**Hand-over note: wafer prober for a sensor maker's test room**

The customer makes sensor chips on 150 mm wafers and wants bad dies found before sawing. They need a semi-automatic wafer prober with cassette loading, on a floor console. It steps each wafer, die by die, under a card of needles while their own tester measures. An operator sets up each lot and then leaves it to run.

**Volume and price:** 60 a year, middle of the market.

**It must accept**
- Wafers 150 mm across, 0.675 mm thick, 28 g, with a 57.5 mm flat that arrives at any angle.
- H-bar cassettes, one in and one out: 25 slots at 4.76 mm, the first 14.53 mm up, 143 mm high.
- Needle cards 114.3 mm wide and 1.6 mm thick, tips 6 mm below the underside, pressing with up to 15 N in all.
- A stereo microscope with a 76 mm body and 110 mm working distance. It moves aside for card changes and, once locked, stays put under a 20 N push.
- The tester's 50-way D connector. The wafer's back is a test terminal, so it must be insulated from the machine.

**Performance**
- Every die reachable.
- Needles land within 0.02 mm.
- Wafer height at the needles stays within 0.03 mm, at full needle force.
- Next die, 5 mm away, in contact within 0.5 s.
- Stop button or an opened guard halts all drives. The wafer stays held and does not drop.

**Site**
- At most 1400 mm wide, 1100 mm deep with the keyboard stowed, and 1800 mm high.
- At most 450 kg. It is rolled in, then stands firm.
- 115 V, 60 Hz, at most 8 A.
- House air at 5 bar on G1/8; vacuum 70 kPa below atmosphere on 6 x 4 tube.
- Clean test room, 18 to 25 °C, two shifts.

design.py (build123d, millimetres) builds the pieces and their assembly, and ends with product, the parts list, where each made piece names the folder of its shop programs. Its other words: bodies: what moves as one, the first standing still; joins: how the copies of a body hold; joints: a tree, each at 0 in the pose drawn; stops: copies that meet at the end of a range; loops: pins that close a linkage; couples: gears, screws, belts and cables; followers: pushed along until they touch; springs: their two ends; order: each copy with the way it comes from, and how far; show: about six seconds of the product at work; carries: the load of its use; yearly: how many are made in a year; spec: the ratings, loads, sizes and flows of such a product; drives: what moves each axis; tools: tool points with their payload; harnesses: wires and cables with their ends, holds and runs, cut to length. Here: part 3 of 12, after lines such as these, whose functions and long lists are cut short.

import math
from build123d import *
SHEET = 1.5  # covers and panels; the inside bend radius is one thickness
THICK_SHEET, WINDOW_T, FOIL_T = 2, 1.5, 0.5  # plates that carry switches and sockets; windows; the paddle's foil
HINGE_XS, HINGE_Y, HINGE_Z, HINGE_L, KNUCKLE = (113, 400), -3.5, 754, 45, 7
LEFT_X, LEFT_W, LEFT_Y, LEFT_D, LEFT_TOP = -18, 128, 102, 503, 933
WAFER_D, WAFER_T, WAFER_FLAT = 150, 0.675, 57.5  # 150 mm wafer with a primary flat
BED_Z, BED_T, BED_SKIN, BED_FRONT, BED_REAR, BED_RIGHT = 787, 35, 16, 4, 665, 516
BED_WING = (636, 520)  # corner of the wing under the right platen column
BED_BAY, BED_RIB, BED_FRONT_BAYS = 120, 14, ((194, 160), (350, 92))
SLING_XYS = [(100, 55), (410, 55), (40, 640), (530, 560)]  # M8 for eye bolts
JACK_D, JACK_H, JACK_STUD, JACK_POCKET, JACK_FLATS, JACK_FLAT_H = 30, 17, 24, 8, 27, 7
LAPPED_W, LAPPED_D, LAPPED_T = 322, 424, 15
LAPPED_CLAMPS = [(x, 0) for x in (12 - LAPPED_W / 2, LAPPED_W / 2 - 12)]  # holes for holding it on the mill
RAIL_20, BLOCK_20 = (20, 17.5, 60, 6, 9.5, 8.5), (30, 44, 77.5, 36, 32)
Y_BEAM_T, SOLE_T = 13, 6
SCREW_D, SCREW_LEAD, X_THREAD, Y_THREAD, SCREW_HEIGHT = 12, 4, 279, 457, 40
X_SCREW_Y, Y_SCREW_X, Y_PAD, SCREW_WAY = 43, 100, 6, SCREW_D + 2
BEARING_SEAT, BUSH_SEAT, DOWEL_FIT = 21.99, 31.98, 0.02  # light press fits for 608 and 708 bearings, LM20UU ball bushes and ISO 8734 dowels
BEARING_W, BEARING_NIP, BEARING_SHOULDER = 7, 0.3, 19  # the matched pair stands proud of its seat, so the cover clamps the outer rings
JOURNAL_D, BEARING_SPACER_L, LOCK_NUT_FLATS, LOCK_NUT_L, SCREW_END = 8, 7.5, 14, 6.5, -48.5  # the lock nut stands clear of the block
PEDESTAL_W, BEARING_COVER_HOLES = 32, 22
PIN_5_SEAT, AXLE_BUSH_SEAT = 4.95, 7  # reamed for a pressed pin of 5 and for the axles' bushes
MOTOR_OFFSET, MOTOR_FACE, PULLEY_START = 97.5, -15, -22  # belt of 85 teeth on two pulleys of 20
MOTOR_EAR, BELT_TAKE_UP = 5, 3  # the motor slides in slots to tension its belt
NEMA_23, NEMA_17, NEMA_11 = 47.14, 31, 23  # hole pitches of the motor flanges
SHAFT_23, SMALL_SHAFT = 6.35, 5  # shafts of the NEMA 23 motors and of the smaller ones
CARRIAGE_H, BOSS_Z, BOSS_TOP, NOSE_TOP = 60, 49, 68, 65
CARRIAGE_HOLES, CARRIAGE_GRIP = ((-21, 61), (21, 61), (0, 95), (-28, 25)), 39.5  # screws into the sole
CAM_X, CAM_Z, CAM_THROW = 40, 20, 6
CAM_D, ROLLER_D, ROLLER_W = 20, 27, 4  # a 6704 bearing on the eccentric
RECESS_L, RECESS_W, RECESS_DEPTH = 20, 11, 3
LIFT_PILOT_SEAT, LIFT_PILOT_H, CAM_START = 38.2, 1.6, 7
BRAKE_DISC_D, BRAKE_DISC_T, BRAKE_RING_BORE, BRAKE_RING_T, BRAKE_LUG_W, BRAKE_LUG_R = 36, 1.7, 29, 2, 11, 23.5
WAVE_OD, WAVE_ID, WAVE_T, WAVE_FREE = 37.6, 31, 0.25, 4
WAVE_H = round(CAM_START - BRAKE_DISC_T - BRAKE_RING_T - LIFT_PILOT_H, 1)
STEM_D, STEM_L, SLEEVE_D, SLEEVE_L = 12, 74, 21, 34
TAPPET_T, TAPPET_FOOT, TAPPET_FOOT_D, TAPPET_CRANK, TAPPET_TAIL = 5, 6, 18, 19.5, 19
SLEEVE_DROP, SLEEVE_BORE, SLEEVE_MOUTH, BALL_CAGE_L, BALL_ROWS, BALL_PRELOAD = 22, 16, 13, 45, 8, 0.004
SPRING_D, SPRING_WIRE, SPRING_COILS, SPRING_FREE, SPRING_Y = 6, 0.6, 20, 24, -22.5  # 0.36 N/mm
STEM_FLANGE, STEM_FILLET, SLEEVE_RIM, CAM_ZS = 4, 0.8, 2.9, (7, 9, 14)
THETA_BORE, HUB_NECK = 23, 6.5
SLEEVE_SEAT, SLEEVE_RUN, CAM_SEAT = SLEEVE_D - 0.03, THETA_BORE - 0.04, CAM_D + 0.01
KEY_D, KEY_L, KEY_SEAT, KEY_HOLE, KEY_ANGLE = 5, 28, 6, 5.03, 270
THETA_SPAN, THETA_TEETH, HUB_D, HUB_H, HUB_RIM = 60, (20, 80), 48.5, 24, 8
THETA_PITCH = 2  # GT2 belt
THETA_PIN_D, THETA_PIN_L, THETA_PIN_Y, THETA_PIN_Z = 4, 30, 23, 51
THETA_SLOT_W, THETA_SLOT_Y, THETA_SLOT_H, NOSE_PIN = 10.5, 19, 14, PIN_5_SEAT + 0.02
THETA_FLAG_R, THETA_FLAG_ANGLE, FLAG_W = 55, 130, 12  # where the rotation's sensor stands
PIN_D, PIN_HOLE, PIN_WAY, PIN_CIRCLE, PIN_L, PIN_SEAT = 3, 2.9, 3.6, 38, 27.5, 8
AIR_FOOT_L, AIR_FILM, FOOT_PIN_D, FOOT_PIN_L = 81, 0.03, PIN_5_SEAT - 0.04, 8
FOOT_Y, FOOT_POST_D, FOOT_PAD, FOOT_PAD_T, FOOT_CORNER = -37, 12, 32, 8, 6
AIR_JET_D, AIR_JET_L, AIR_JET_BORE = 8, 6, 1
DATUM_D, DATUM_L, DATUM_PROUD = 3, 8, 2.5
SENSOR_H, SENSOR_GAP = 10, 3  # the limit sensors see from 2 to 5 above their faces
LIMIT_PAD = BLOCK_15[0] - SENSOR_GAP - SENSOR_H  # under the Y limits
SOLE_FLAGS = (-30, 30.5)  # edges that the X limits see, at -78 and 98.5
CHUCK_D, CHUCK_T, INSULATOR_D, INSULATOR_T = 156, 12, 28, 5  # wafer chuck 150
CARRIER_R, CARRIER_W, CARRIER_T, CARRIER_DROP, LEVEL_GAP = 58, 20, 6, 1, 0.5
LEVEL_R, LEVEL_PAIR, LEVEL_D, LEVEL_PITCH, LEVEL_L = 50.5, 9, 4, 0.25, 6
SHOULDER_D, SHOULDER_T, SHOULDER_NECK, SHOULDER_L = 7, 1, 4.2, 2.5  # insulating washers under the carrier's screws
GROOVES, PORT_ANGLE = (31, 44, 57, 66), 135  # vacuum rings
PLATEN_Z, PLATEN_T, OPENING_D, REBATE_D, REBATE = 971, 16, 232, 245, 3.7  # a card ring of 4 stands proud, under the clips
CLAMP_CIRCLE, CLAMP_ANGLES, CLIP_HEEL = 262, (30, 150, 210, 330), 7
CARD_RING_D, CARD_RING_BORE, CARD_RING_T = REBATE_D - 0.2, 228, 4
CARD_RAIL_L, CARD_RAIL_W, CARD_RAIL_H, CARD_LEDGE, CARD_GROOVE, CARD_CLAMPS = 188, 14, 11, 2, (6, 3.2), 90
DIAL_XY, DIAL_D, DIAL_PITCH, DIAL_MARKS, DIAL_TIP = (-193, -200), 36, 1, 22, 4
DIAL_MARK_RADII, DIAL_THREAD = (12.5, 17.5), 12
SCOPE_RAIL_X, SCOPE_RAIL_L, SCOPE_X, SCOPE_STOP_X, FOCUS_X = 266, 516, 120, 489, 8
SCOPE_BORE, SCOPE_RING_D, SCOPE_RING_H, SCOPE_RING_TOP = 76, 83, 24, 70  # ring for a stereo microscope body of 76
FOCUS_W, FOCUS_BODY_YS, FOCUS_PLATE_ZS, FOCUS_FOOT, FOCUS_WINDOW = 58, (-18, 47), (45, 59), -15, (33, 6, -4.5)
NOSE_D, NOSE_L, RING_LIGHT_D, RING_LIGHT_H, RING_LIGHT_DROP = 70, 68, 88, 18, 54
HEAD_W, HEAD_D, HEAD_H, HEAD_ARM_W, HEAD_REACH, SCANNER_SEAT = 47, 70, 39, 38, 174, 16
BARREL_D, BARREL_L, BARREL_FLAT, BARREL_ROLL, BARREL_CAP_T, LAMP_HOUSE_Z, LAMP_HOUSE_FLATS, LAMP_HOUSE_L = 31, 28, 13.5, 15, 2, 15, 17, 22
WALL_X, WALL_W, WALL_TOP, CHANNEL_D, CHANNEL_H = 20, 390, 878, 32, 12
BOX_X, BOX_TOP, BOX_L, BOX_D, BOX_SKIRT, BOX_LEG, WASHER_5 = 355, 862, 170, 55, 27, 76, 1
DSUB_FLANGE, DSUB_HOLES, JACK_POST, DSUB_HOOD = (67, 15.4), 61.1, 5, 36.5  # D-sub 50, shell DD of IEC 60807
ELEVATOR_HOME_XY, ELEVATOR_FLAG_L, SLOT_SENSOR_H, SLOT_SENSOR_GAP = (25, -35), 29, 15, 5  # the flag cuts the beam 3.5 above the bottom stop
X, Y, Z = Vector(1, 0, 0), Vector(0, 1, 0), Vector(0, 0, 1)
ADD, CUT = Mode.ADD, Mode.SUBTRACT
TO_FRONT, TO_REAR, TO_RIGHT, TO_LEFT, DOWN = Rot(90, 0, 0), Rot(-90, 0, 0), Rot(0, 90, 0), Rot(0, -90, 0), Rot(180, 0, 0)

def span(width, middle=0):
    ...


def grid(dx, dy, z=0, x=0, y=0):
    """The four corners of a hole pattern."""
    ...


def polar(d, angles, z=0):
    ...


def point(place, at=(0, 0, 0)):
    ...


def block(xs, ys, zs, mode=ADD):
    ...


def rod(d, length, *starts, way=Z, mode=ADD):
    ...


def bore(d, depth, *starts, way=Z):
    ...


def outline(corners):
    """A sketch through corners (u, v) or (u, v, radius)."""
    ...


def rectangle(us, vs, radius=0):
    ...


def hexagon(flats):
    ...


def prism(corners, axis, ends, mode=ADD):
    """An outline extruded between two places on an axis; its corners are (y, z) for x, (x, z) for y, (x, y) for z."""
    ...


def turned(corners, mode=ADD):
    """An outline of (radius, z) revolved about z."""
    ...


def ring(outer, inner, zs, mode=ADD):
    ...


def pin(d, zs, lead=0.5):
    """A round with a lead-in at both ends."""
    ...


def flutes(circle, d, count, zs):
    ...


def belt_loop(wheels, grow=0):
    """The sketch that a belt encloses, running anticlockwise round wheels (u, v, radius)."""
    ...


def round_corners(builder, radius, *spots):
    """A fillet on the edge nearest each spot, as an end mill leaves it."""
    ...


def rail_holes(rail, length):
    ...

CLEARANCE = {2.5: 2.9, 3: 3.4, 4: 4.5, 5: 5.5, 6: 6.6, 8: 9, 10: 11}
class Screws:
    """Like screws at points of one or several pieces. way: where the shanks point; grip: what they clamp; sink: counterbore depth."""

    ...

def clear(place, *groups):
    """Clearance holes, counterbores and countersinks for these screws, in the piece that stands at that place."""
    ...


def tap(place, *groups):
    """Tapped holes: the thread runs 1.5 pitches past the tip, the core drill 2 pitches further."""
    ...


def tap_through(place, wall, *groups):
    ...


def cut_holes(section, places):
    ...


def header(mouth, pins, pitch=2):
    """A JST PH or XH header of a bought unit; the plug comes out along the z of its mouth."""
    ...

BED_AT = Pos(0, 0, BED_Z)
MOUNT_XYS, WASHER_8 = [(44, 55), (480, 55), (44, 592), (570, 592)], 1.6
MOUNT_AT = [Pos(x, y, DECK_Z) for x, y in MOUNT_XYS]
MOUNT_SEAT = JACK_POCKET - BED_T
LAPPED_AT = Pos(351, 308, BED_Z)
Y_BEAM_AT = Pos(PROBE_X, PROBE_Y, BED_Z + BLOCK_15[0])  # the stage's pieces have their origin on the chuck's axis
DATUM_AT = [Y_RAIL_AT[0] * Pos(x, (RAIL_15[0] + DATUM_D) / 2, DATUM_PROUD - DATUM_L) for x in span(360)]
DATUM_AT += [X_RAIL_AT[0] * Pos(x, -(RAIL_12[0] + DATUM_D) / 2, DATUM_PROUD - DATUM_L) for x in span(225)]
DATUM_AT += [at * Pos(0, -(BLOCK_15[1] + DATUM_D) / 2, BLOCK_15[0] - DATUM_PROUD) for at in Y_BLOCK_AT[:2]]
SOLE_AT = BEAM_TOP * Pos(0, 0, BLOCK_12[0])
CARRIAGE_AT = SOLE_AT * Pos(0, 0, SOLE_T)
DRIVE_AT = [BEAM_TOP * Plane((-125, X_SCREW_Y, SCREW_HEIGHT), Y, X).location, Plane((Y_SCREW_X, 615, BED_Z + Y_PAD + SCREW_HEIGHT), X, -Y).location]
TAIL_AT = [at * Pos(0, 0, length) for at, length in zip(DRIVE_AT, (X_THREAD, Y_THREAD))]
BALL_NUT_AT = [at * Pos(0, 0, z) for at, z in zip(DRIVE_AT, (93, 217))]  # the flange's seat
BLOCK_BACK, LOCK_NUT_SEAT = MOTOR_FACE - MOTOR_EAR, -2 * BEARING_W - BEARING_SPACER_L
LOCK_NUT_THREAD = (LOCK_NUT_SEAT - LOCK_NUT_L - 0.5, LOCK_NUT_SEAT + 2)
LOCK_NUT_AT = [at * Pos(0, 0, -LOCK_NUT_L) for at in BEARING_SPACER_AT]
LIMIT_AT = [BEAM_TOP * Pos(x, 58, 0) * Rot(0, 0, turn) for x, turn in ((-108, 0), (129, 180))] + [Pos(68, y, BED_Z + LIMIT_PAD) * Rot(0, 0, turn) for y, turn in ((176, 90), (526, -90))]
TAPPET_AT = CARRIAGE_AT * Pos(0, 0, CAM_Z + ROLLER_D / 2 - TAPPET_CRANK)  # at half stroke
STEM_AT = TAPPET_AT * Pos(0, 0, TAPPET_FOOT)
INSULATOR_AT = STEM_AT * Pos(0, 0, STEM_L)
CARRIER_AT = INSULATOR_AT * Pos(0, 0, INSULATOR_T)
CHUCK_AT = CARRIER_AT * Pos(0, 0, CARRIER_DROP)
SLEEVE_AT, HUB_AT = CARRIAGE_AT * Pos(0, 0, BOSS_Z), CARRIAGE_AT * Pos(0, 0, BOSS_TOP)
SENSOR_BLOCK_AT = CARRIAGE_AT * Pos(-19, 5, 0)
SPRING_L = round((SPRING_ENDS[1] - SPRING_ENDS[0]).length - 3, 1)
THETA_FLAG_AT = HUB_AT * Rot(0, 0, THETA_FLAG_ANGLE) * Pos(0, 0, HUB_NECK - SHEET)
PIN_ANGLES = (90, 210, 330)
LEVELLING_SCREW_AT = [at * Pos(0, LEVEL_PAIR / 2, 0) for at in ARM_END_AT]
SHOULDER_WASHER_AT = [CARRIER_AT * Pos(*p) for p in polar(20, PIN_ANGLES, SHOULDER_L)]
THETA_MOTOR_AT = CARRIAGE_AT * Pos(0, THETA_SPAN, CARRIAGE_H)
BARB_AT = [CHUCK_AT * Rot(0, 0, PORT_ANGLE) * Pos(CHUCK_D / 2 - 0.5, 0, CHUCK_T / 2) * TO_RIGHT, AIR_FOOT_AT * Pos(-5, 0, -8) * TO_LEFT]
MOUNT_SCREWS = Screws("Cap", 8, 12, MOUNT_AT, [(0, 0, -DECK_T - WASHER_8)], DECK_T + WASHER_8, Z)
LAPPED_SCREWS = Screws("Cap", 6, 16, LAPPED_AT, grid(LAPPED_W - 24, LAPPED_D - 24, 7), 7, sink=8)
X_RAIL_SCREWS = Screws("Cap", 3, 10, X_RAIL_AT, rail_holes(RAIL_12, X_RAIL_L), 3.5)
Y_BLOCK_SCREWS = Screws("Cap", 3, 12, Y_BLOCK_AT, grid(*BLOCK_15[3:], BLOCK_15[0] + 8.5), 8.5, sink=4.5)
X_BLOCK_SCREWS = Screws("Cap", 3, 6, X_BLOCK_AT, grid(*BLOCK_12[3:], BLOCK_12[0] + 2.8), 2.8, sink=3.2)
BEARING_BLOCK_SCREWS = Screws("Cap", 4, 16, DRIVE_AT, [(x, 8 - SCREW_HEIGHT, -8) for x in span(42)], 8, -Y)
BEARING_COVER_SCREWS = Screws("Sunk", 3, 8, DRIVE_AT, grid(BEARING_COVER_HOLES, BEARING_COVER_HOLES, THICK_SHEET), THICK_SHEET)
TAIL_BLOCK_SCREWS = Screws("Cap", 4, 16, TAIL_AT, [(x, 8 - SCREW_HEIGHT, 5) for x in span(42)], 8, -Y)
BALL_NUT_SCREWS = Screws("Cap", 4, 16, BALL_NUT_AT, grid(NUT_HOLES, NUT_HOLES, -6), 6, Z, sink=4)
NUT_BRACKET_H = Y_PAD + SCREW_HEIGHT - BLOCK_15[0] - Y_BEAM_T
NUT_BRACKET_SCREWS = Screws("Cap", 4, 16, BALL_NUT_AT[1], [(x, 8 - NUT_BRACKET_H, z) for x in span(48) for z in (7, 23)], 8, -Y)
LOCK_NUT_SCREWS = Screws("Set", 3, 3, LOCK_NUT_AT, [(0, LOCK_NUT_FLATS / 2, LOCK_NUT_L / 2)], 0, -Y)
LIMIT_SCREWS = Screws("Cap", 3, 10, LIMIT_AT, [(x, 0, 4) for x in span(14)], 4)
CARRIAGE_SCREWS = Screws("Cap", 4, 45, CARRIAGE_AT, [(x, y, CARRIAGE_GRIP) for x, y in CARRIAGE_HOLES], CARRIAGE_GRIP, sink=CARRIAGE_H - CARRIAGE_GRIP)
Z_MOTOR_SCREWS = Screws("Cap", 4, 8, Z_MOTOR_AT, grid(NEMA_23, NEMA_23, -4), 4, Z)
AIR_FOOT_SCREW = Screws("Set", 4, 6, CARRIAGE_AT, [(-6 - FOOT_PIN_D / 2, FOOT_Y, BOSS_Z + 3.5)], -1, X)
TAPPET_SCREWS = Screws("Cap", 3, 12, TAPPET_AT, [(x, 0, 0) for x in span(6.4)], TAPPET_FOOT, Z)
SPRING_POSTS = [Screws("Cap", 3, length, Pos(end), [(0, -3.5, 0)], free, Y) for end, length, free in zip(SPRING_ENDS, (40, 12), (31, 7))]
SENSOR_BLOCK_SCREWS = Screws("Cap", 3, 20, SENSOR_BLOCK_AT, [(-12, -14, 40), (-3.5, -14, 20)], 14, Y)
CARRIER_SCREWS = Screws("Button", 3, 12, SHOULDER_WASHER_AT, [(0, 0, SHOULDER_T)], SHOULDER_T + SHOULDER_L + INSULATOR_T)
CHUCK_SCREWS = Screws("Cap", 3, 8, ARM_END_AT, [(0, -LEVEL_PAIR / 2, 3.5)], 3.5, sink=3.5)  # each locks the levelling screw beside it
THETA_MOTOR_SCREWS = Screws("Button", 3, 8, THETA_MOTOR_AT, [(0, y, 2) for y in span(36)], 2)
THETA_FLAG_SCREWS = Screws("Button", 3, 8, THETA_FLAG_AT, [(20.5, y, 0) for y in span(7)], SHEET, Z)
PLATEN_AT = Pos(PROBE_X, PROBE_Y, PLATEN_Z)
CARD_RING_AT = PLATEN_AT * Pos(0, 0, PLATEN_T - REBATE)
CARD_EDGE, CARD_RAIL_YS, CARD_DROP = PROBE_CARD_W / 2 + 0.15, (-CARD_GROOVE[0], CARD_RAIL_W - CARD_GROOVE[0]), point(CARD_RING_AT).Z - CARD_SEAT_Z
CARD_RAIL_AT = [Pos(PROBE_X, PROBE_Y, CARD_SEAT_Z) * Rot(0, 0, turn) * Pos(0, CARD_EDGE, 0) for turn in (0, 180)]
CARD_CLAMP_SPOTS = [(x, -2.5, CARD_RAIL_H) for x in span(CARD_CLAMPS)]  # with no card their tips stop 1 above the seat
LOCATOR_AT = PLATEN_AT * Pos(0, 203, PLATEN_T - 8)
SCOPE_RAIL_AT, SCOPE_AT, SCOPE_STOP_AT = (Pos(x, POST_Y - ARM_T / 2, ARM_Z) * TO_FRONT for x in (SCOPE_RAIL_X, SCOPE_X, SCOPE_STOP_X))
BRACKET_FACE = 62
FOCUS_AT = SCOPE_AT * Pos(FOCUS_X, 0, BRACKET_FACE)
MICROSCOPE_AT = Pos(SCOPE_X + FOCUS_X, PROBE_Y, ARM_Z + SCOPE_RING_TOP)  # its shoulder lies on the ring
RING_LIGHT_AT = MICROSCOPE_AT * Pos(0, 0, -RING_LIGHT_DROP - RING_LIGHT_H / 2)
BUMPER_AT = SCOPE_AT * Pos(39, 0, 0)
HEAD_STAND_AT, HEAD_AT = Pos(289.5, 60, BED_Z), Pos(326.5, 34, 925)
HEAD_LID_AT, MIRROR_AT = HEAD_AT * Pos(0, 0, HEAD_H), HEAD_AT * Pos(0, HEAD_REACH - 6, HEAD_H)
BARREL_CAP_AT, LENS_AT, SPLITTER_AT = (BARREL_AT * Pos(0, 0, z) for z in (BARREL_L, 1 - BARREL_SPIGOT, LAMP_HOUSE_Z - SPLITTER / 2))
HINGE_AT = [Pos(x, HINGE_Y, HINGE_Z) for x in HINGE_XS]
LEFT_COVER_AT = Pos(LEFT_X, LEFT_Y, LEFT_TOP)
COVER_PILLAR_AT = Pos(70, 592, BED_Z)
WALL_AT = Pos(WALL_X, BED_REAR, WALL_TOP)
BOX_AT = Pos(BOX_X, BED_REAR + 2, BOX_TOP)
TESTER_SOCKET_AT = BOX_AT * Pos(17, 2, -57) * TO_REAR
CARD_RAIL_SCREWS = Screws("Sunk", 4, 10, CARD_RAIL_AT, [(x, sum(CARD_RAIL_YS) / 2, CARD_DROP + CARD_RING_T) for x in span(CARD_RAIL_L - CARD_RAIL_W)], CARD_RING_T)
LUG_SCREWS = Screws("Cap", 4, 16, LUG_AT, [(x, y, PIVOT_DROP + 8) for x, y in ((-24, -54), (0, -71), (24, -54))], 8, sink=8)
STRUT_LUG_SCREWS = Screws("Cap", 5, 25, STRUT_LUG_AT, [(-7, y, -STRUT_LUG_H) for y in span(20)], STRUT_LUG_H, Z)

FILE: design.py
SCOPE_RAIL_SCREWS = Screws("Cap", 5, 20, SCOPE_RAIL_AT, rail_holes(RAIL_20, SCOPE_RAIL_L), 9)
SCOPE_BLOCK_SCREWS = Screws("Cap", 5, 20, SCOPE_AT, grid(*BLOCK_20[3:], BLOCK_20[0] + 15), 15, sink=BRACKET_FACE - BLOCK_20[0] - 15)
FOCUS_SCREWS = Screws("Cap", 5, 20, FOCUS_AT, [(x, 30, -12) for x in span(30)], 12, Z, sink=BRACKET_FACE - BLOCK_20[0] - 12)
FOCUS_STOP_SCREWS = Screws("Button", 3, 5, FOCUS_AT, [(x, FOCUS_WINDOW[2], FOCUS_PLATE_ZS[1]) for x in span(48)], 0)
MICROSCOPE_SCREW = Screws("Set", 3, 3, MICROSCOPE_AT, [(0, 0.05 - SCOPE_BORE / 2 - 3, -SCOPE_RING_H / 2)], -0.6, Y)
RING_LIGHT_SCREW = Screws("Set", 4, 6, RING_LIGHT_AT, [(-NOSE_D / 2 - 6, 0, 3)], -3, X)
BUMPER_SCREWS = Screws("Cap", 4, 10, BUMPER_AT, [(3, y, 46) for y in span(40)], 3, -X, sink=7)
SCOPE_PIN = Screws("Cap", 4, 20, SCOPE_RAIL_AT, [(-254, 19, 10)], 10)
SCOPE_STOP_SCREW = Screws("Set", 6, 8, SCOPE_STOP_AT, [(0, 18, 5)], 0, -Y)
HEAD_STAND_SCREWS = Screws("Cap", 6, 30, HEAD_STAND_AT, [(0, y, -BED_SKIN) for y in span(28)], BED_SKIN, Z, sink=BED_T - BED_SKIN)
HEAD_SCREWS = Screws("Cap", 4, 55, HEAD_AT, [(HEAD_W / 2, y, 5) for y in (15, 44)], HEAD_W, -X)
HEAD_LID_SCREWS = Screws("Cap", 3, 6, HEAD_LID_AT, [(0, y, 3) for y in (5, HEAD_D - 4)], 3)
SCANNER_SCREW = Screws("Set", 3, 4, HEAD_AT, [(0, 6, 7)], -7, Z)
BARREL_CAP_SCREW = Screws("Button", 2.5, 5, BARREL_CAP_AT, [(-10.5, 0, BARREL_CAP_T)], BARREL_CAP_T)
MIRROR_SCREWS = Screws("Button", 2.5, 8, MIRROR_AT, [(x, 0, 3) for x in span(17)], 3)
HINGE_SCREWS = Screws("Button", 4, 8, HINGE_AT, [(x, 17, -KNUCKLE / 2) for x in span(30)], SHEET, Z)
LEFT_COVER_SCREWS = Screws("Button", 4, 8, LEFT_COVER_AT, [(0, y, BED_Z - 17 - LEFT_TOP) for y in (30, 210, 390)], SHEET, X)
COVER_FOOT_SCREW = Screws("Cap", 4, 25, COVER_PILLAR_AT, [(0, 0, -BED_SKIN)], BED_SKIN, Z, sink=BED_T - BED_SKIN)
COVER_TOP_SCREW = Screws("Button", 4, 8, COVER_PILLAR_AT, [(0, 0, LEFT_TOP - BED_Z)], SHEET)
WALL_SCREWS = Screws("Button", 4, 8, WALL_AT, [(x, 2, BED_Z - 17 - WALL_TOP) for x in (25, WALL_W / 2, WALL_W - 25)], 2, -Y)
CHANNEL_SCREWS = Screws("Cap", 4, 6, WALL_AT, [(x, 2 + SHEET, -7) for x in span(236, WALL_W / 2)], SHEET, -Y)
BOX_SCREWS = Screws("Button", 5, 10, BOX_AT, [(x, THICK_SHEET + WASHER_5, -37) for x in span(BOX_L - 24)], THICK_SHEET + WASHER_5, -Y)
BOX_NUT_AT = [at * Pos(0, 0, -2 * THICK_SHEET - WASHER_5) * DOWN for at in BOX_SCREWS.places]
JACK_POST_AT = [TESTER_SOCKET_AT * Pos(x, 0, 2) for x in span(DSUB_HOLES)]
TESTER_PLUG_SCREWS = Screws("Cap", 3, 40, JACK_POST_AT, [(0, 0, JACK_POST + DSUB_HOOD)], DSUB_HOOD)


# ================================================================ Bought drive parts


def rail_section(rail, play=0):
    w, h = rail[0] / 2 + play, rail[1]
    half = [(w, 0), (w, 0.45 * h), (0.8 * w, 0.58 * h), (0.8 * w, 0.68 * h), (w, 0.8 * h), (w, h + play)]
    return half + [(-u, v) for u, v in half[::-1]]


def make_rail(rail, length):
    with BuildPart() as bar:
        prism(rail_section(rail), "x", span(length))
        bore(rail[4], rail[5], *rail_holes(rail, length))
        bore(rail[3], rail[1], *rail_holes(rail, length), way=-Z)
    return bar.part


def make_runner_block(rail, sizes, thread, depth):
    height, width, length, along, across = sizes
    with BuildPart() as runner:
        block(span(0.65 * length), span(width), (0.22 * height, height))
        block(span(length), span(width - 1), (0.22 * height, height - 0.5))  # end caps and wipers
        prism(rail_section(rail, 0.05), "x", span(length), CUT)
        bore(thread, depth, *grid(along, across, height), way=-Z)
    return runner.part


def make_ball_screw(thread):
    with BuildPart() as screw:
        pin(SCREW_D, (0, thread))
        pin(JOURNAL_D, (LOCK_NUT_THREAD[0], thread + 8))  # journals, and the lock nut's thread
        pin(SHAFT_23, (SCREW_END, 0))
        block(span(8), (2.675, 4), (SCREW_END, SCREW_END + 15), CUT)
    return screw.part


def make_lock_nut():  # it clamps the inner rings against the screw's shoulder, and a set screw locks it
    with BuildPart() as nut:
        add(make_hexagon_nut(LOCK_NUT_FLATS, JOURNAL_D, LOCK_NUT_L))
        tap_through(LOCK_NUT_AT, LOCK_NUT_FLATS / 2, LOCK_NUT_SCREWS)
    return nut.part


def make_ball_nut():
    with BuildPart() as nut:
        rod(40, 10, (0, 0, -10))
        block(span(40), span(30), (-10, 0), Mode.INTERSECT)
        pin(24, (-5, 30), 0.8)
        bore(SCREW_D, 40, (0, 0, -10))
        bore(4, 1.5, (16, 0, -10))  # funnel of the flush grease nipple
        clear(BALL_NUT_AT, BALL_NUT_SCREWS)
    return nut.part


def make_sleeve_ring(outer, inner, length):
    with BuildPart() as sleeve:
        ring(outer, inner, (0, length))
    return sleeve.part


def make_hexagon_nut(flats, thread, height):
    with BuildPart() as nut:
        prism(hexagon(flats), "z", (0, height))
        bore(thread, height)
    return nut.part


def make_dowel(d, length):
    with BuildPart() as dowel:
        pin(d, (0, length), d / 10)
    return dowel.part


def stepper_case(side, length, pilot, boss, shaft):
    """A square stepper behind z = 0, with its centring boss and the way for its shaft."""
    prism(rectangle(span(side), span(side), side / 10), "z", (-length, 0))
    rod(pilot, boss)
    bore(shaft + 0.05, length + boss, (0, 0, -length))


def make_stepper_shaft(d, zs, flat=0, hollow=0):
    with BuildPart() as shaft:
        pin(d, zs, 0.3)
        if flat:
            block((d / 2 - 0.5, d), span(d), (zs[1] - flat, zs[1]), CUT)
        if hollow:
            bore(hollow, zs[1] - zs[0], (0, 0, zs[0]))
    return shaft.part


def make_stage_motor():
    with BuildPart() as case:
        stepper_case(56.4, 56, 38.1, 1.6, SHAFT_23)
        bore(13, 51, *grid(NEMA_23 + 3, NEMA_23 + 3, -56))
        bore(5.1, 5, *grid(NEMA_23, NEMA_23, -5))
        header(STAGE_MOTOR_HEADER, 4, 2.5)
    return case.part


def make_lift_motor():
    with BuildPart() as case:
        turned([(0, -48), (28, -48, 2), (28, -32), (27.6, -32), (27.6, -12), (28, -12), (28, -7), (29.5, -4), (0, -4)])
        prism(rectangle(span(56.4), span(56.4)), "z", (-48, 0), Mode.INTERSECT)  # the cast bell blends into the flange's corners
        prism(rectangle(span(56.4), span(56.4), 4), "z", (-4, 0))
        rod(38.1, LIFT_PILOT_H)
        prism(hexagon(9), "z", (-48, -46), CUT)
        bore(3, 1, *polar(46, (45, 135, 225, 315), -48))
        with BuildSketch(Plane.XY.offset(-48)):  # vents in the end cap
            for start in (30, 150, 270):
                SlotArc(Edge.make_circle(14.5, Plane.XY, start, start + 55), 3.5)
        extrude(amount=2, mode=CUT)
        bore(6.4, 41.6, (0, 0, -40))
        bore(5.1, 4, *grid(NEMA_23, NEMA_23, -4))
        with Locations(LIFT_MOTOR_LEAD):
            rod(7, 4, way=-Z)
    return case.part


def make_theta_motor():
    with BuildPart() as case:
        rod(25, 25, (0, 0, -25))
        prism(rectangle(span(26), span(46), 12), "z", (0, 2))
        rod(12, 15)
        bore(5.05, 30, (0, 0, -15))
        clear(THETA_MOTOR_AT, THETA_MOTOR_SCREWS)
    return case.part


def tip_radius(teeth, pitch):
    return round(teeth * pitch / math.tau - 0.127 * pitch, 2)


def tooth_gaps(teeth, pitch, zs):
    flutes(2 * tip_radius(teeth, pitch) - 0.15 * pitch, 0.6 * pitch, teeth, zs)


def make_timing_pulley(teeth, pitch, face, hole, hub=7, set_screw=True):
    tip = tip_radius(teeth, pitch)
    with BuildPart() as pulley:
        rod(2 * tip, face, (0, 0, hub + 1))
        tooth_gaps(teeth, pitch, (hub + 1, hub + 1 + face))
        rod(round(2 * tip + 4.5), 1, (0, 0, hub), (0, 0, hub + 1 + face))
        if hub:
            rod(15, hub)
        bore(hole, hub + face + 2)
        if set_screw:
            bore(3, 8, (0, 0, hub / 2), way=X)
    return pulley.part


def make_timing_belt(wheels, width, back):
    with BuildPart() as belt:
        extrude(belt_loop(wheels, back), width / 2, both=True)
        extrude(belt_loop(wheels), width / 2, both=True, mode=CUT)
    return belt.part


def make_stage_belt():
    return make_timing_belt([(x, 0, tip_radius(20, 3)) for x in (0, MOTOR_OFFSET)], 9, 1.2)


def make_theta_belt():
    small, large = (tip_radius(teeth, THETA_PITCH) for teeth in THETA_TEETH)
    return make_timing_belt([(0, -THETA_SPAN, small), (0, 0, large), (0, THETA_SPAN, small), (0, 0, large)], 6, 0.7)


def sensor_base():
    prism(rectangle(span(22), span(12), 1), "z", (0, 4))
    header(SENSOR_HEADER, 3)
    bore(3.4, 4, *[(x, 0, 0) for x in span(14)])


def make_reflex_sensor():
    with BuildPart() as sensor:
        sensor_base()
        block(span(6), span(10), (4, SENSOR_H))
    return sensor.part


def make_slot_sensor():  # its beam crosses the slot 2.5 below the top
    with BuildPart() as sensor:
        sensor_base()
        block(span(6), span(12), (4, SLOT_SENSOR_H))
        block(span(6), span(SLOT_SENSOR_GAP), (4, SLOT_SENSOR_H), CUT)
    return sensor.part


def make_barb():
    with BuildPart() as barb:
        turned([(0, -3), (2.5, -3), (2.5, 0), (1.5, 0), (1.5, 5), (1.8, 5), (1.2, 9), (0, 9)])
        prism(hexagon(7), "z", (0, 2.5))
        bore(1.8, 12, (0, 0, -3))
    return barb.part


# ================================================================ Stage: pieces


def bed_plan():
    left = LEFT_X + SHEET
    return [(left, BED_FRONT + 100, 3), (0, BED_FRONT + 80, 12), (0, BED_FRONT, 3), (BED_RIGHT, BED_FRONT, 3), (BED_RIGHT, BED_WING[1], 12), (*BED_WING, 6), (BED_WING[0], BED_REAR, 6), (left, BED_REAR, 6)]


def bed_pads():
    """Under the bearings of the Y screw."""
    return [rectangle(span(54, Y_SCREW_X), sorted(point(at, (0, 0, z)).Y for z in zs), 3) for at, zs in ((DRIVE_AT[1], (BLOCK_BACK, 2)), (TAIL_AT[1], (-2, 12)))]


def limit_pads(grow=0):
    """Under the Y limit sensors."""
    return [rectangle(span(14 + grow, point(at).X), span(24 + grow, point(at).Y), 3) for at in LIMIT_AT[2:]]


def bed_hollows(stock=0):
    """The cast hollows between the ribs."""
    with BuildPart() as hollows:
        with BuildSketch(Plane.XY.offset(-BED_SKIN)):
            with Locations((258, 305)), GridLocations(BED_BAY, 142, 4, 3):
                RectangleRounded(BED_BAY - BED_RIB, 142 - BED_RIB, 14)
            with Locations((318, 585)), GridLocations(BED_BAY, 1, 3, 1):
                RectangleRounded(BED_BAY - BED_RIB, 134 - BED_RIB, 14)
            for x, width in BED_FRONT_BAYS:
                with Locations((x, 54)):
                    RectangleRounded(width, 62, 14)
        extrude(amount=BED_SKIN - BED_T - stock, taper=-3)
        chamfer(hollows.edges().group_by(Axis.Z)[-1], 5)
    return hollows.part

def make_prober_bed():  # a ribbed casting
    hollows = bed_hollows()
    with BuildPart() as bed:
        prism(bed_plan(), "z", (-BED_T, 0))
        add(hollows, mode=CUT)
        for pad in bed_pads():
            prism(pad, "z", (0, Y_PAD))
        for pad in limit_pads():
            prism(pad, "z", (0, LIMIT_PAD))
        bore(JACK_D + 6, 10, *[(x, y, MOUNT_SEAT) for x, y in MOUNT_XYS], way=-Z)
        bore(8, BED_T, *[(x, y, 0) for x, y in MOUNT_XYS + SLING_XYS], way=-Z)
        bore(DATUM_D - DOWEL_FIT, DATUM_L, *[(*tuple(point(at))[:2], 0) for at in DATUM_AT[:2]], way=-Z)
        tap(BED_AT, *BED_TAPPED)
        clear(BED_AT, *BED_CLEAR)
    return bed.part


def make_bed_jack():  # turned by a spanner, it levels the chuck to the loader's paddle; the screw from below locks it
    top = JACK_H + JACK_STUD
    with BuildPart() as jack:
        turned([(0, 0), (JACK_D / 2, 0), (JACK_D / 2, JACK_H), (4, JACK_H), (4, top - 1), (3, top), (0, top)])
        for s in (-1, 1):
            block((s * JACK_FLATS / 2, s * JACK_D), span(JACK_D), (0, JACK_FLAT_H), CUT)
        tap(MOUNT_AT, MOUNT_SCREWS)
    return jack.part


def make_lapped_plate():
    with BuildPart() as plate:
        prism(rectangle(span(LAPPED_W), span(LAPPED_D), 4), "z", (0, LAPPED_T))
        clear(LAPPED_AT, LAPPED_SCREWS)
        bore(CLEARANCE[6], LAPPED_T, *[(x, y, 0) for x, y in LAPPED_CLAMPS])
    return plate.part


def make_y_beam():
    with BuildPart() as beam:
        prism([(-308, -10, 4), (-146, -10, 4), (-146, 6, 6), (169, 6, 4), (169, 98, 4), (-146, 98, 6), (-146, 130, 4), (-308, 130, 4)], "z", (0, Y_BEAM_T))
        prism(rectangle((-172, -88), span(9, 44), 4), "z", (Y_BEAM_T - 6, Y_BEAM_T), CUT)  # way for the sensors' leads, under the bearing block
        bore(DATUM_D - DOWEL_FIT, Y_BEAM_T, *[(*tuple(point(Y_BEAM_AT.inverse() * at))[:2], 0) for at in DATUM_AT[2:]])
        clear(Y_BEAM_AT, Y_BLOCK_SCREWS, LOOM_PILLAR_SCREW)
        tap(Y_BEAM_AT, X_RAIL_SCREWS, LIMIT_SCREWS)
        tap_through(Y_BEAM_AT, Y_BEAM_T, BEARING_BLOCK_SCREWS, TAIL_BLOCK_SCREWS, NUT_BRACKET_SCREWS)
    return beam.part


def pedestal(height, half, foot, zs):
    """A pillow block's outline about its bore, with a foot 8 thick."""
    side = [(foot, -height), (foot, 8 - height), (half, 8 - height), (half, half, 3)]
    prism(side + [(-c[0], *c[1:]) for c in side[::-1]], "z", zs)


def make_bearing_block():
    with BuildPart() as housing:
        pedestal(SCREW_HEIGHT, PEDESTAL_W / 2, 26, (BLOCK_BACK, -BEARING_NIP))
        prism([(10, -16), (50, -16), (66, -29, 4), (MOTOR_OFFSET + 30, -29, 4), (MOTOR_OFFSET + 30, 29, 4), (66, 29, 4), (50, 16), (10, 16)], "z", (BLOCK_BACK, MOTOR_FACE))  # motor ear
        bore(BEARING_SHOULDER, -BLOCK_BACK, way=-Z)
        bore(BEARING_SEAT, 2 * BEARING_W, way=-Z)
        with BuildSketch(Plane.XY.offset(MOTOR_FACE)), Locations((MOTOR_OFFSET, 0)):
            SlotCenterToCenter(BELT_TAKE_UP, 38.2)
            with GridLocations(NEMA_23, NEMA_23, 2, 2):
                SlotCenterToCenter(BELT_TAKE_UP, CLEARANCE[4])
        extrude(amount=-MOTOR_EAR, mode=CUT)
        clear(DRIVE_AT, BEARING_BLOCK_SCREWS)
        tap(DRIVE_AT, BEARING_COVER_SCREWS)
    return housing.part


def make_bearing_spacer():  # it reaches from the lock nut to the inner rings
    with BuildPart() as spacer:
        ring(SCREW_D, JOURNAL_D + 0.1, (0, BEARING_SPACER_L))
    return spacer.part


def make_bearing_cover():
    with BuildPart() as cover:
        prism(rectangle(span(PEDESTAL_W), span(PEDESTAL_W), 3), "z", (0, THICK_SHEET))
        bore(BEARING_SHOULDER, THICK_SHEET)
        clear(DRIVE_AT, BEARING_COVER_SCREWS)
    return cover.part


def make_tail_block():
    with BuildPart() as housing:
        pedestal(SCREW_HEIGHT, PEDESTAL_W / 2, 26, (-2, 12))
        bore(BEARING_SHOULDER, 14, (0, 0, -2))
        bore(BEARING_SEAT, 9.5, (0, 0, -2))
        clear(TAIL_AT, TAIL_BLOCK_SCREWS)
    return housing.part


def make_nut_bracket():
    with BuildPart() as bracket:
        pedestal(NUT_BRACKET_H, 19, 29, (0, 30))
        bore(24.1, 30)
        tap(BALL_NUT_AT[1], BALL_NUT_SCREWS)
        clear(BALL_NUT_AT[1], NUT_BRACKET_SCREWS)
    return bracket.part


def make_carriage_sole():
    with BuildPart() as sole:
        prism(rectangle((-42, 48), (11.2, 103), 3), "z", (0, SOLE_T))
        for edge in SOLE_FLAGS:
            prism(rectangle(sorted((edge, 2 * edge)), span(16, 58), 4), "z", (0, SOLE_T), CUT)
        clear(SOLE_AT, X_BLOCK_SCREWS)
        tap_through(SOLE_AT, SOLE_T, CARRIAGE_SCREWS)
    return sole.part


def make_carriage():
    screw = point(CARRIAGE_AT.inverse() * BALL_NUT_AT[0])
    with BuildPart() as carriage:
        prism([(-42, 5), (48, 5), (48, 54, 2), (28, 68, 6), (28, 103, 2), (-28, 103, 2), (-28, 68, 6), (-42, 68, 2)], "z", (0, CARRIAGE_H))
        prism(rectangle((CAM_X - 28, CAM_X + 28), (CAM_Z - 29, BOSS_Z), 3), "y", (5, 11))  # the lift motor's flange
        prism(rectangle(span(30), (-15, 15), 3), "z", (BOSS_Z, BOSS_TOP))
        prism(rectangle(span(18), (-THETA_SPAN - 10, 0), 2), "z", (BOSS_Z, NOSE_TOP))
        prism([(-12, 0), (12, 0), (12, 11), (50, 11), (50, 39), (-12, 39, 6)], "z", (0, BOSS_Z), CUT)  # room for cam and tappet
        bore(LIFT_PILOT_SEAT, 6, (CAM_X, 5, CAM_Z), way=Y)
        prism(rectangle(span(BRAKE_LUG_W + 0.1, CAM_X), (CAM_Z, CAM_Z + BRAKE_LUG_R + 3), 5.2), "y", (5, 11), CUT)  # for the brake ring's lug
        bore(SLEEVE_D, BOSS_TOP - BOSS_Z, (0, 0, BOSS_Z))
        prism(rectangle(span(42, screw.Y), span(32, screw.Z), 6), "x", (-42, screw.X), CUT)
        bore(24.1, 31, screw, way=X)
        bore(SCREW_WAY, 90, screw, way=X)
        bore(25.5, 25.5, (0, THETA_SPAN, CARRIAGE_H), way=-Z)
        for x, y in CARRIAGE_HOLES[:2]:  # oblong recesses beside the theta motor
            with BuildSketch(Plane.XY.offset(CARRIAGE_H)), Locations((x, y - (RECESS_L - RECESS_W) / 2)):
                SlotOverall(RECESS_L, RECESS_W, rotation=90)
            extrude(amount=-RECESS_DEPTH, mode=CUT)
        bore(PIN_5_SEAT, NOSE_TOP - BOSS_Z, (0, -THETA_SPAN, BOSS_Z), (0, FOOT_Y, BOSS_Z))
        bore(THETA_PIN_D - DOWEL_FIT, CARRIAGE_H, (0, THETA_PIN_Y, 0))
        clear(CARRIAGE_AT, CARRIAGE_SCREWS)
        tap(CARRIAGE_AT, BALL_NUT_SCREWS, THETA_MOTOR_SCREWS, HOME_SENSOR_SCREWS, CARRIAGE_ANCHOR.screws, SENSOR_BLOCK_SCREWS, SPRING_POSTS[0])
        tap_through(CARRIAGE_AT, 6, Z_MOTOR_SCREWS)
        tap_through(CARRIAGE_AT, 9, AIR_FOOT_SCREW)
    return carriage.part


def air_foot_blank():
    post, rim, pad = FOOT_POST_D / 2, FOOT_PAD / 2 + 3.5, FOOT_PAD_T - AIR_FOOT_L
    with BuildPart() as blank:
        turned([(0, FOOT_PIN_L), (2.3, FOOT_PIN_L), (FOOT_PIN_D / 2, FOOT_PIN_L - 0.6), (FOOT_PIN_D / 2, 0), (post, 0), (post, pad, 1), (rim, pad), (rim, -AIR_FOOT_L), (0, -AIR_FOOT_L)])
        bore(6.75, AIR_FOOT_L - 5.5, (0, 0, -AIR_FOOT_L))
        bore(AIR_JET_D, AIR_JET_L + 1, (0, 0, -AIR_FOOT_L))
    return blank.part


def make_air_foot():  # its square pad is lowered onto a shim of the air film's thickness, and its pin is locked in the nose
    blank = air_foot_blank()
    with BuildPart() as foot:
        add(blank)
        with BuildSketch(Plane.XY.offset(-AIR_FOOT_L)) as pad:
            Rectangle(FOOT_PAD, FOOT_PAD)
            chamfer(pad.vertices(), FOOT_CORNER)
        extrude(amount=AIR_FOOT_L + FOOT_PIN_L, mode=Mode.INTERSECT)
        block((-7, -5), span(FOOT_POST_D), (-13, -3), CUT)
        bore(5, 5, (-5, 0, -8), way=X)
    return foot.part


def make_air_jet():  # pressed in flush: the film itself throttles the air at the bore's rim, and there is no pocket to hammer
    r = AIR_JET_D / 2 + 0.015
    with BuildPart() as jet:
        turned([(0, 0), (r, 0), (r, AIR_JET_L - 0.5), (r - 0.5, AIR_JET_L), (0, AIR_JET_L)])
        bore(AIR_JET_BORE, AIR_JET_L)
    return jet.part


def make_lift_cam():
    hub, shoulder, end = CAM_ZS
    lobe = belt_loop([(-CAM_THROW, 0, CAM_D / 2 + 1), (0, 0, 6.75)])
    with BuildPart() as cam:
        extrude(lobe, hub, dir=Z)
        rod(BRAKE_DISC_D, BRAKE_DISC_T, way=-Z)
        rod(CAM_D + 2, shoulder - hub, (-CAM_THROW, 0, hub))
        rod(CAM_SEAT, end - shoulder, (-CAM_THROW, 0, shoulder))
        bore(SHAFT_23, end + BRAKE_DISC_T, (0, 0, -BRAKE_DISC_T))
        bore(3, 8, (0, 0, 3.5), way=X)
    return cam.part


def make_brake_ring():  # its lug lies in the carriage; it rubs on the cam's disc, so the chuck stays where it is when the motor is cut
    with BuildPart() as lining:
        with BuildSketch() as plan:
            Circle(BRAKE_DISC_D / 2)
            add(outline(rectangle((0, BRAKE_LUG_R), span(BRAKE_LUG_W), 2)))
            fillet(plan.vertices().filter_by(lambda corner: abs(corner.X - math.sqrt(BRAKE_DISC_D**2 - BRAKE_LUG_W**2) / 2) < 0.01), 1.6)
            Circle(BRAKE_RING_BORE / 2, mode=CUT)
        extrude(amount=BRAKE_RING_T)
    return lining.part


def make_wave_washer():
    rise, angles = (WAVE_H - WAVE_T) / 2, range(0, 360, 10)
    rims = [Edge.make_spline([polar(d, [a], rise * (1 + math.cos(math.radians(3 * a))))[0] for a in angles], periodic=True) for d in (WAVE_ID, WAVE_OD)]
    with BuildPart() as washer:
        extrude(Face.make_surface_from_curves(*rims), WAVE_T, dir=Z)
    return washer.part


def make_plain_ring(outer, inner, width):
    with BuildPart() as race:
        ring(outer, inner, (0, width))
    return race.part


def make_tappet():  # cranked over the cam, and wide enough to stay on it through the chuck's rotation
    with BuildPart() as tappet:
        rod(TAPPET_FOOT_D, TAPPET_FOOT)
        prism(rectangle(span(12), (-TAPPET_TAIL, 28), 2), "z", (0, TAPPET_FOOT))
        round_corners(tappet, 6, *grid(12, 13.4, TAPPET_FOOT / 2))
        prism([(-6, 14, 2), (6, 14), (6, 28), (-6, 28, 2)], "z", (0, TAPPET_CRANK))
        prism([(-6, 14, 2), (6, 14), (44, 18.5, 2), (44, 28, 2), (-6, 28, 2)], "z", (TAPPET_CRANK, TAPPET_CRANK + TAPPET_T))
        clear(TAPPET_AT, TAPPET_SCREWS)
        tap(TAPPET_AT, SPRING_POSTS[1])
    return tappet.part


def make_chuck_spring():
    with BuildPart() as spring:
        ring(SPRING_D, SPRING_D - 2 * SPRING_WIRE, (0, SPRING_L))
    return spring.part


def make_sensor_block():  # its leg holds the lift's sensor
    with BuildPart() as holder:
        prism([(0, 2), (0, 45), (-17, 45), (-17, 35), (-7, 35, 4), (-7, 2)], "y", (-14, 0))
        bore(5, 20, point(SENSOR_BLOCK_AT.inverse() * LIFT_SENSOR_AT), way=-X)
        clear(SENSOR_BLOCK_AT, SENSOR_BLOCK_SCREWS)
    return holder.part


def make_stem_sleeve():  # its seat passes freely through the hub and is bonded into the carriage, down to the shoulder that leaves the hub 0.1 of end float
    seat, rim, run = BOSS_TOP - BOSS_Z, SLEEVE_L - SLEEVE_RIM, SLEEVE_RUN / 2
    with BuildPart() as sleeve:
        turned([(SLEEVE_BORE / 2, -SLEEVE_DROP), (10, -SLEEVE_DROP), (10, 0), (SLEEVE_SEAT / 2, 1), (SLEEVE_SEAT / 2, seat), (run, seat), (run, rim, STEM_FILLET), (13, rim), (13, SLEEVE_L),
                (SLEEVE_MOUTH / 2, SLEEVE_L), (SLEEVE_MOUTH / 2, rim + 1), (SLEEVE_BORE / 2, rim + 1)])
    return sleeve.part


def make_ball_cage():  # its balls are preloaded between stem and sleeve, so the chuck lifts and turns without play; it floats, and rolls half of the lift
    ball, pitch = (SLEEVE_BORE - STEM_D + BALL_PRELOAD) / 2, (SLEEVE_BORE + STEM_D) / 2
    with BuildPart() as cage:
        ring(SLEEVE_BORE - 0.6, STEM_D + 0.6, (0, BALL_CAGE_L))
        with Locations(*[at for k in range(BALL_ROWS) for at in polar(pitch, range(0, 360, 45), BALL_CAGE_L * (k + 0.5) / BALL_ROWS)]):
            Sphere(ball / 2)
    return cage.part


def make_chuck_stem():
    r, neck = STEM_D / 2, STEM_L - STEM_FLANGE
    with BuildPart() as stem:
        turned([(0, 0), (r - 0.3, 0), (r, 0.6), (r, neck, STEM_FILLET), (INSULATOR_D / 2, neck), (INSULATOR_D / 2, STEM_L), (0, STEM_L)])
        tap(STEM_AT, TAPPET_SCREWS)
        tap_through(STEM_AT, STEM_FLANGE, CARRIER_SCREWS)
    return stem.part


def make_chuck_insulator():  # alumina, lapped parallel
    with BuildPart() as disc:
        pin(INSULATOR_D, (0, INSULATOR_T), 0.3)
        clear(INSULATOR_AT, CARRIER_SCREWS)
    return disc.part


def carrier_plan(room=0):
    half, tip = CARRIER_W / 2 + room, CARRIER_R + room
    arm = [(tip, -half, 4 + room), (tip, half, 4 + room), (half / math.sqrt(3), half, 7 - room)]
    return [(*tuple(point(Rot(0, 0, turn), (u, v, 0)))[:2], radius) for turn in PIN_ANGLES for u, v, radius in arm]


def make_chuck_carrier():  # the chuck stands on the ends of its three arms
    seats = [point(CARRIER_AT.inverse() * at) for at in SHOULDER_WASHER_AT]
    with BuildPart() as carrier:
        prism(carrier_plan(), "z", (0, CARRIER_T))
        bore(SHOULDER_D + 0.5, CARRIER_T, *seats)
        bore(SHOULDER_NECK + 0.1, SHOULDER_L, *seats, way=-Z)
        bore(PIN_WAY, CARRIER_T, *polar(PIN_CIRCLE, PIN_ANGLES))
        tap_through(CARRIER_AT, CARRIER_T, CHUCK_SCREWS)
    return carrier.part


def make_shoulder_washer():
    with BuildPart() as washer:
        ring(SHOULDER_D, 3.2, (0, SHOULDER_T))
        ring(SHOULDER_NECK, 3.2, (0.2 - SHOULDER_L, 0))
    return washer.part


def make_levelling_screw():  # it is turned from above, while a dial gauge on the platen reads the chuck's face over the stage's travel
    with BuildPart() as screw:
        pin(LEVEL_D, (0, LEVEL_L), 0.4)
        prism(hexagon(2), "z", (LEVEL_L - 2, LEVEL_L), CUT)
    return screw.part


def chuck_blank():
    with BuildPart() as blank:
        pin(CHUCK_D, (0, CHUCK_T))
    return blank.part


def make_chuck():
    blank, port = chuck_blank(), Vector(*polar(2, [PORT_ANGLE])[0])
    mouth, seat = point(CHUCK_AT.inverse() * BARB_AT[0]), (KEY_D - DOWEL_FIT) / 2
    with BuildPart() as chuck:
        add(blank)
        for radius in GROOVES:
            ring(2 * radius + 1.7, 2 * radius - 1.7, (CHUCK_T - 0.3, CHUCK_T), CUT)
        bore(1, CHUCK_T - mouth.Z, *[port * radius + Z * mouth.Z for radius in GROOVES])
        bore(4.2, CHUCK_D / 2 - GROOVES[0] + 1, mouth, way=-port)  # vacuum gallery
        bore(5, 5, mouth, way=-port)
        bore(9, 1, mouth, way=port)
        bore(PIN_WAY, CHUCK_T, *polar(PIN_CIRCLE, PIN_ANGLES))
        cut_holes([(0, 0), (seat, 0), (seat, KEY_SEAT + 1), (0, KEY_SEAT + 2.5)], [Pos(*polar(PIN_CIRCLE, [KEY_ANGLE])[0])])
        prism(carrier_plan(1), "z", (0, CARRIER_T - CARRIER_DROP + LEVEL_GAP), CUT)
        bore(LEVEL_D, CHUCK_T, *[point(CHUCK_AT.inverse() * at) for at in LEVELLING_SCREW_AT])
        clear(CHUCK_AT, CHUCK_SCREWS)
        tap(CHUCK_AT, BIAS_SCREW)
    return chuck.part


def make_wafer():
    flat = math.sqrt(WAFER_D**2 - WAFER_FLAT**2) / 2
    with BuildPart() as wafer:
        rod(WAFER_D, WAFER_T)
        block(span(WAFER_D), (-WAFER_D, -flat), (0, WAFER_T), CUT)
    return wafer.part


def hub_blank(stock=0):
    """stock: on the tips of the teeth."""
    r, body, tip, rim = THETA_BORE / 2, HUB_D / 2, tip_radius(THETA_TEETH[1], THETA_PITCH) + stock, HUB_H - HUB_RIM
    with BuildPart() as blank:
        turned([(r, 0), (15, 0), (15, HUB_NECK), (body, HUB_NECK), (body, rim), (tip, rim), (tip, HUB_H), (15, HUB_H), (15, 12), (r + STEM_FILLET, 12), (r, 12 - STEM_FILLET)])
    return blank.part


def make_theta_hub(stock=0):  # the belt's teeth are cut in its rim, and the small pulleys' flanges guide the belt
    blank = hub_blank(stock)
    with BuildPart() as hub:
        add(blank)
        tooth_gaps(THETA_TEETH[1], THETA_PITCH, (HUB_H - HUB_RIM, HUB_H))
        bore(PIN_HOLE, PIN_SEAT, *polar(PIN_CIRCLE, PIN_ANGLES, HUB_H - PIN_SEAT))
        bore(KEY_HOLE, HUB_H, *polar(PIN_CIRCLE, [KEY_ANGLE]))  # the chuck's key slides here
        prism(rectangle(span(THETA_SLOT_W), (THETA_SLOT_Y, HUB_D), 3.2), "z", (0, THETA_SLOT_H), CUT)  # its sides meet the stop pin
        tap(HUB_AT, THETA_FLAG_SCREWS)
    return hub.part


def make_theta_flag():  # its radial edge crosses the sensor at zero, and it covers the sensor through one half of the range
    tip = THETA_FLAG_R + 5
    with BuildPart() as flag:
        prism([(16, -7.5, 1), (26, -7.5, 3), (34, -FLAG_W, 3), (tip, -FLAG_W, 1), (tip, 0, 1), (30, 0, 3), (25, 7.5, 3), (16, 7.5, 1)], "z", (0, SHEET))
        clear(THETA_FLAG_AT, THETA_FLAG_SCREWS)
    return flag.part


def make_lift_pin():  # it carries the wafer when the chuck is down
    with BuildPart() as lift_pin:
        pin(PIN_D, (0, PIN_L), 0.3)
    return lift_pin.part


def make_idler_pin():
    top = BOSS_TOP + HUB_H - NOSE_TOP + 0.1
    with BuildPart() as idler_pin:
        turned([(0, -8), (2.2, -8), (NOSE_PIN / 2, -7.4), (NOSE_PIN / 2, top), (4, top), (4, top + 1.2), (0, top + 1.2)])
    return idler_pin.part


# ================================================================ Platen, microscope arm and prober covers: pieces


def make_platen():
    half, rear, channel = 310, 215, PLATEN_T - 3
    with BuildPart() as platen:
        prism([(-223, -250, 2), (-81, -250, 2), (-27, -200, 8), (52, -200, 2), (half, 69, 2), (half, rear, 6), (-half, rear, 6), (-half, 29, 2)], "z", (0, PLATEN_T))
        bore(OPENING_D, PLATEN_T)
        bore(REBATE_D, REBATE, (0, 0, PLATEN_T - REBATE))  # seat of the probe card's ring
        prism(rectangle(span(52), (-146, -90), 10), "z", (0, PLATEN_T), CUT)
        block(span(50), (-215, -130), (0, channel), CUT)  # ways for the inker's and the edge sensor's leads
        with BuildSketch(), Locations(Pos(208, -38) * Rot(0, 0, 46)):
            RectangleRounded(30, 70, 6.5)
        extrude(amount=channel, mode=CUT)
        bore(DIAL_D + 2, 8, (*DIAL_XY, PLATEN_T - 8))
        bore(DIAL_THREAD, PLATEN_T, (*DIAL_XY, 0))
        bore(4, PLATEN_T, *polar(CLAMP_CIRCLE, CLAMP_ANGLES))
        bore(4 - DOWEL_FIT, PLATEN_T, point(PLATEN_AT.inverse() * LOCATOR_AT, (0, 0, 8 - PLATEN_T)))
        bore(5, PLATEN_T, (-35, 190, 0), (35, 190, 0), (-232, -191, 0))  # for accessories
        bore(6, PLATEN_T, (150, -47, 0), (179, -38, 0), (71, -162, 0), (31, -191, 0))
        clear(PLATEN_AT, LUG_SCREWS)
        tap(PLATEN_AT, STRUT_LUG_SCREWS)
    return platen.part


def make_card_ring():
    with BuildPart() as card_ring:
        with BuildSketch():
            Circle(CARD_RING_D / 2)
            Circle(CARD_RING_BORE / 2, mode=CUT)
            with GridLocations(CARD_RAIL_L + CARD_RAIL_W, 2 * CARD_EDGE + sum(CARD_RAIL_YS), 2, 2):  # ears for the rails, beside the clips
                RectangleRounded(3 * CARD_RAIL_W, CARD_RAIL_W, 3)
            Circle(CARD_RING_D / 2, mode=Mode.INTERSECT)
        extrude(amount=CARD_RING_T)
        clear(CARD_RING_AT, CARD_RAIL_SCREWS)
    return card_ring.part


def make_card_rail():  # the card slides into the groove, and two thumb screws press its edge onto the ledge; wafer and paddle pass below
    with BuildPart() as rail:
        block(span(CARD_RAIL_L), CARD_RAIL_YS, (-CARD_LEDGE, CARD_DROP))
        block(span(CARD_RAIL_L - 2 * CARD_RAIL_W), CARD_RAIL_YS, (CARD_RAIL_H, CARD_DROP), CUT)
        block(span(CARD_RAIL_L), (-CARD_GROOVE[0], 0), (0, CARD_GROOVE[1]), CUT)
        bore(4, CARD_RAIL_H - CARD_GROOVE[1], *CARD_CLAMP_SPOTS, way=-Z)
        tap(CARD_RAIL_AT, CARD_RAIL_SCREWS)
    return rail.part


def make_ring_clip():
    with BuildPart() as clip:
        prism(rectangle((-CLIP_HEEL, 21), span(14), 6), "z", (0, SHEET))
        bore(4.5, SHEET)
    return clip.part


def make_thumb_screw():
    with BuildPart() as screw:
        turned([(0, -10), (2, -10), (2, 0), (6, 0), (6, 2), (4.5, 2), (4.5, 5), (6.5, 5), (6.5, 13, 1), (0, 13)])
        flutes(13.4, 1, 24, (5, 12))
    return screw.part
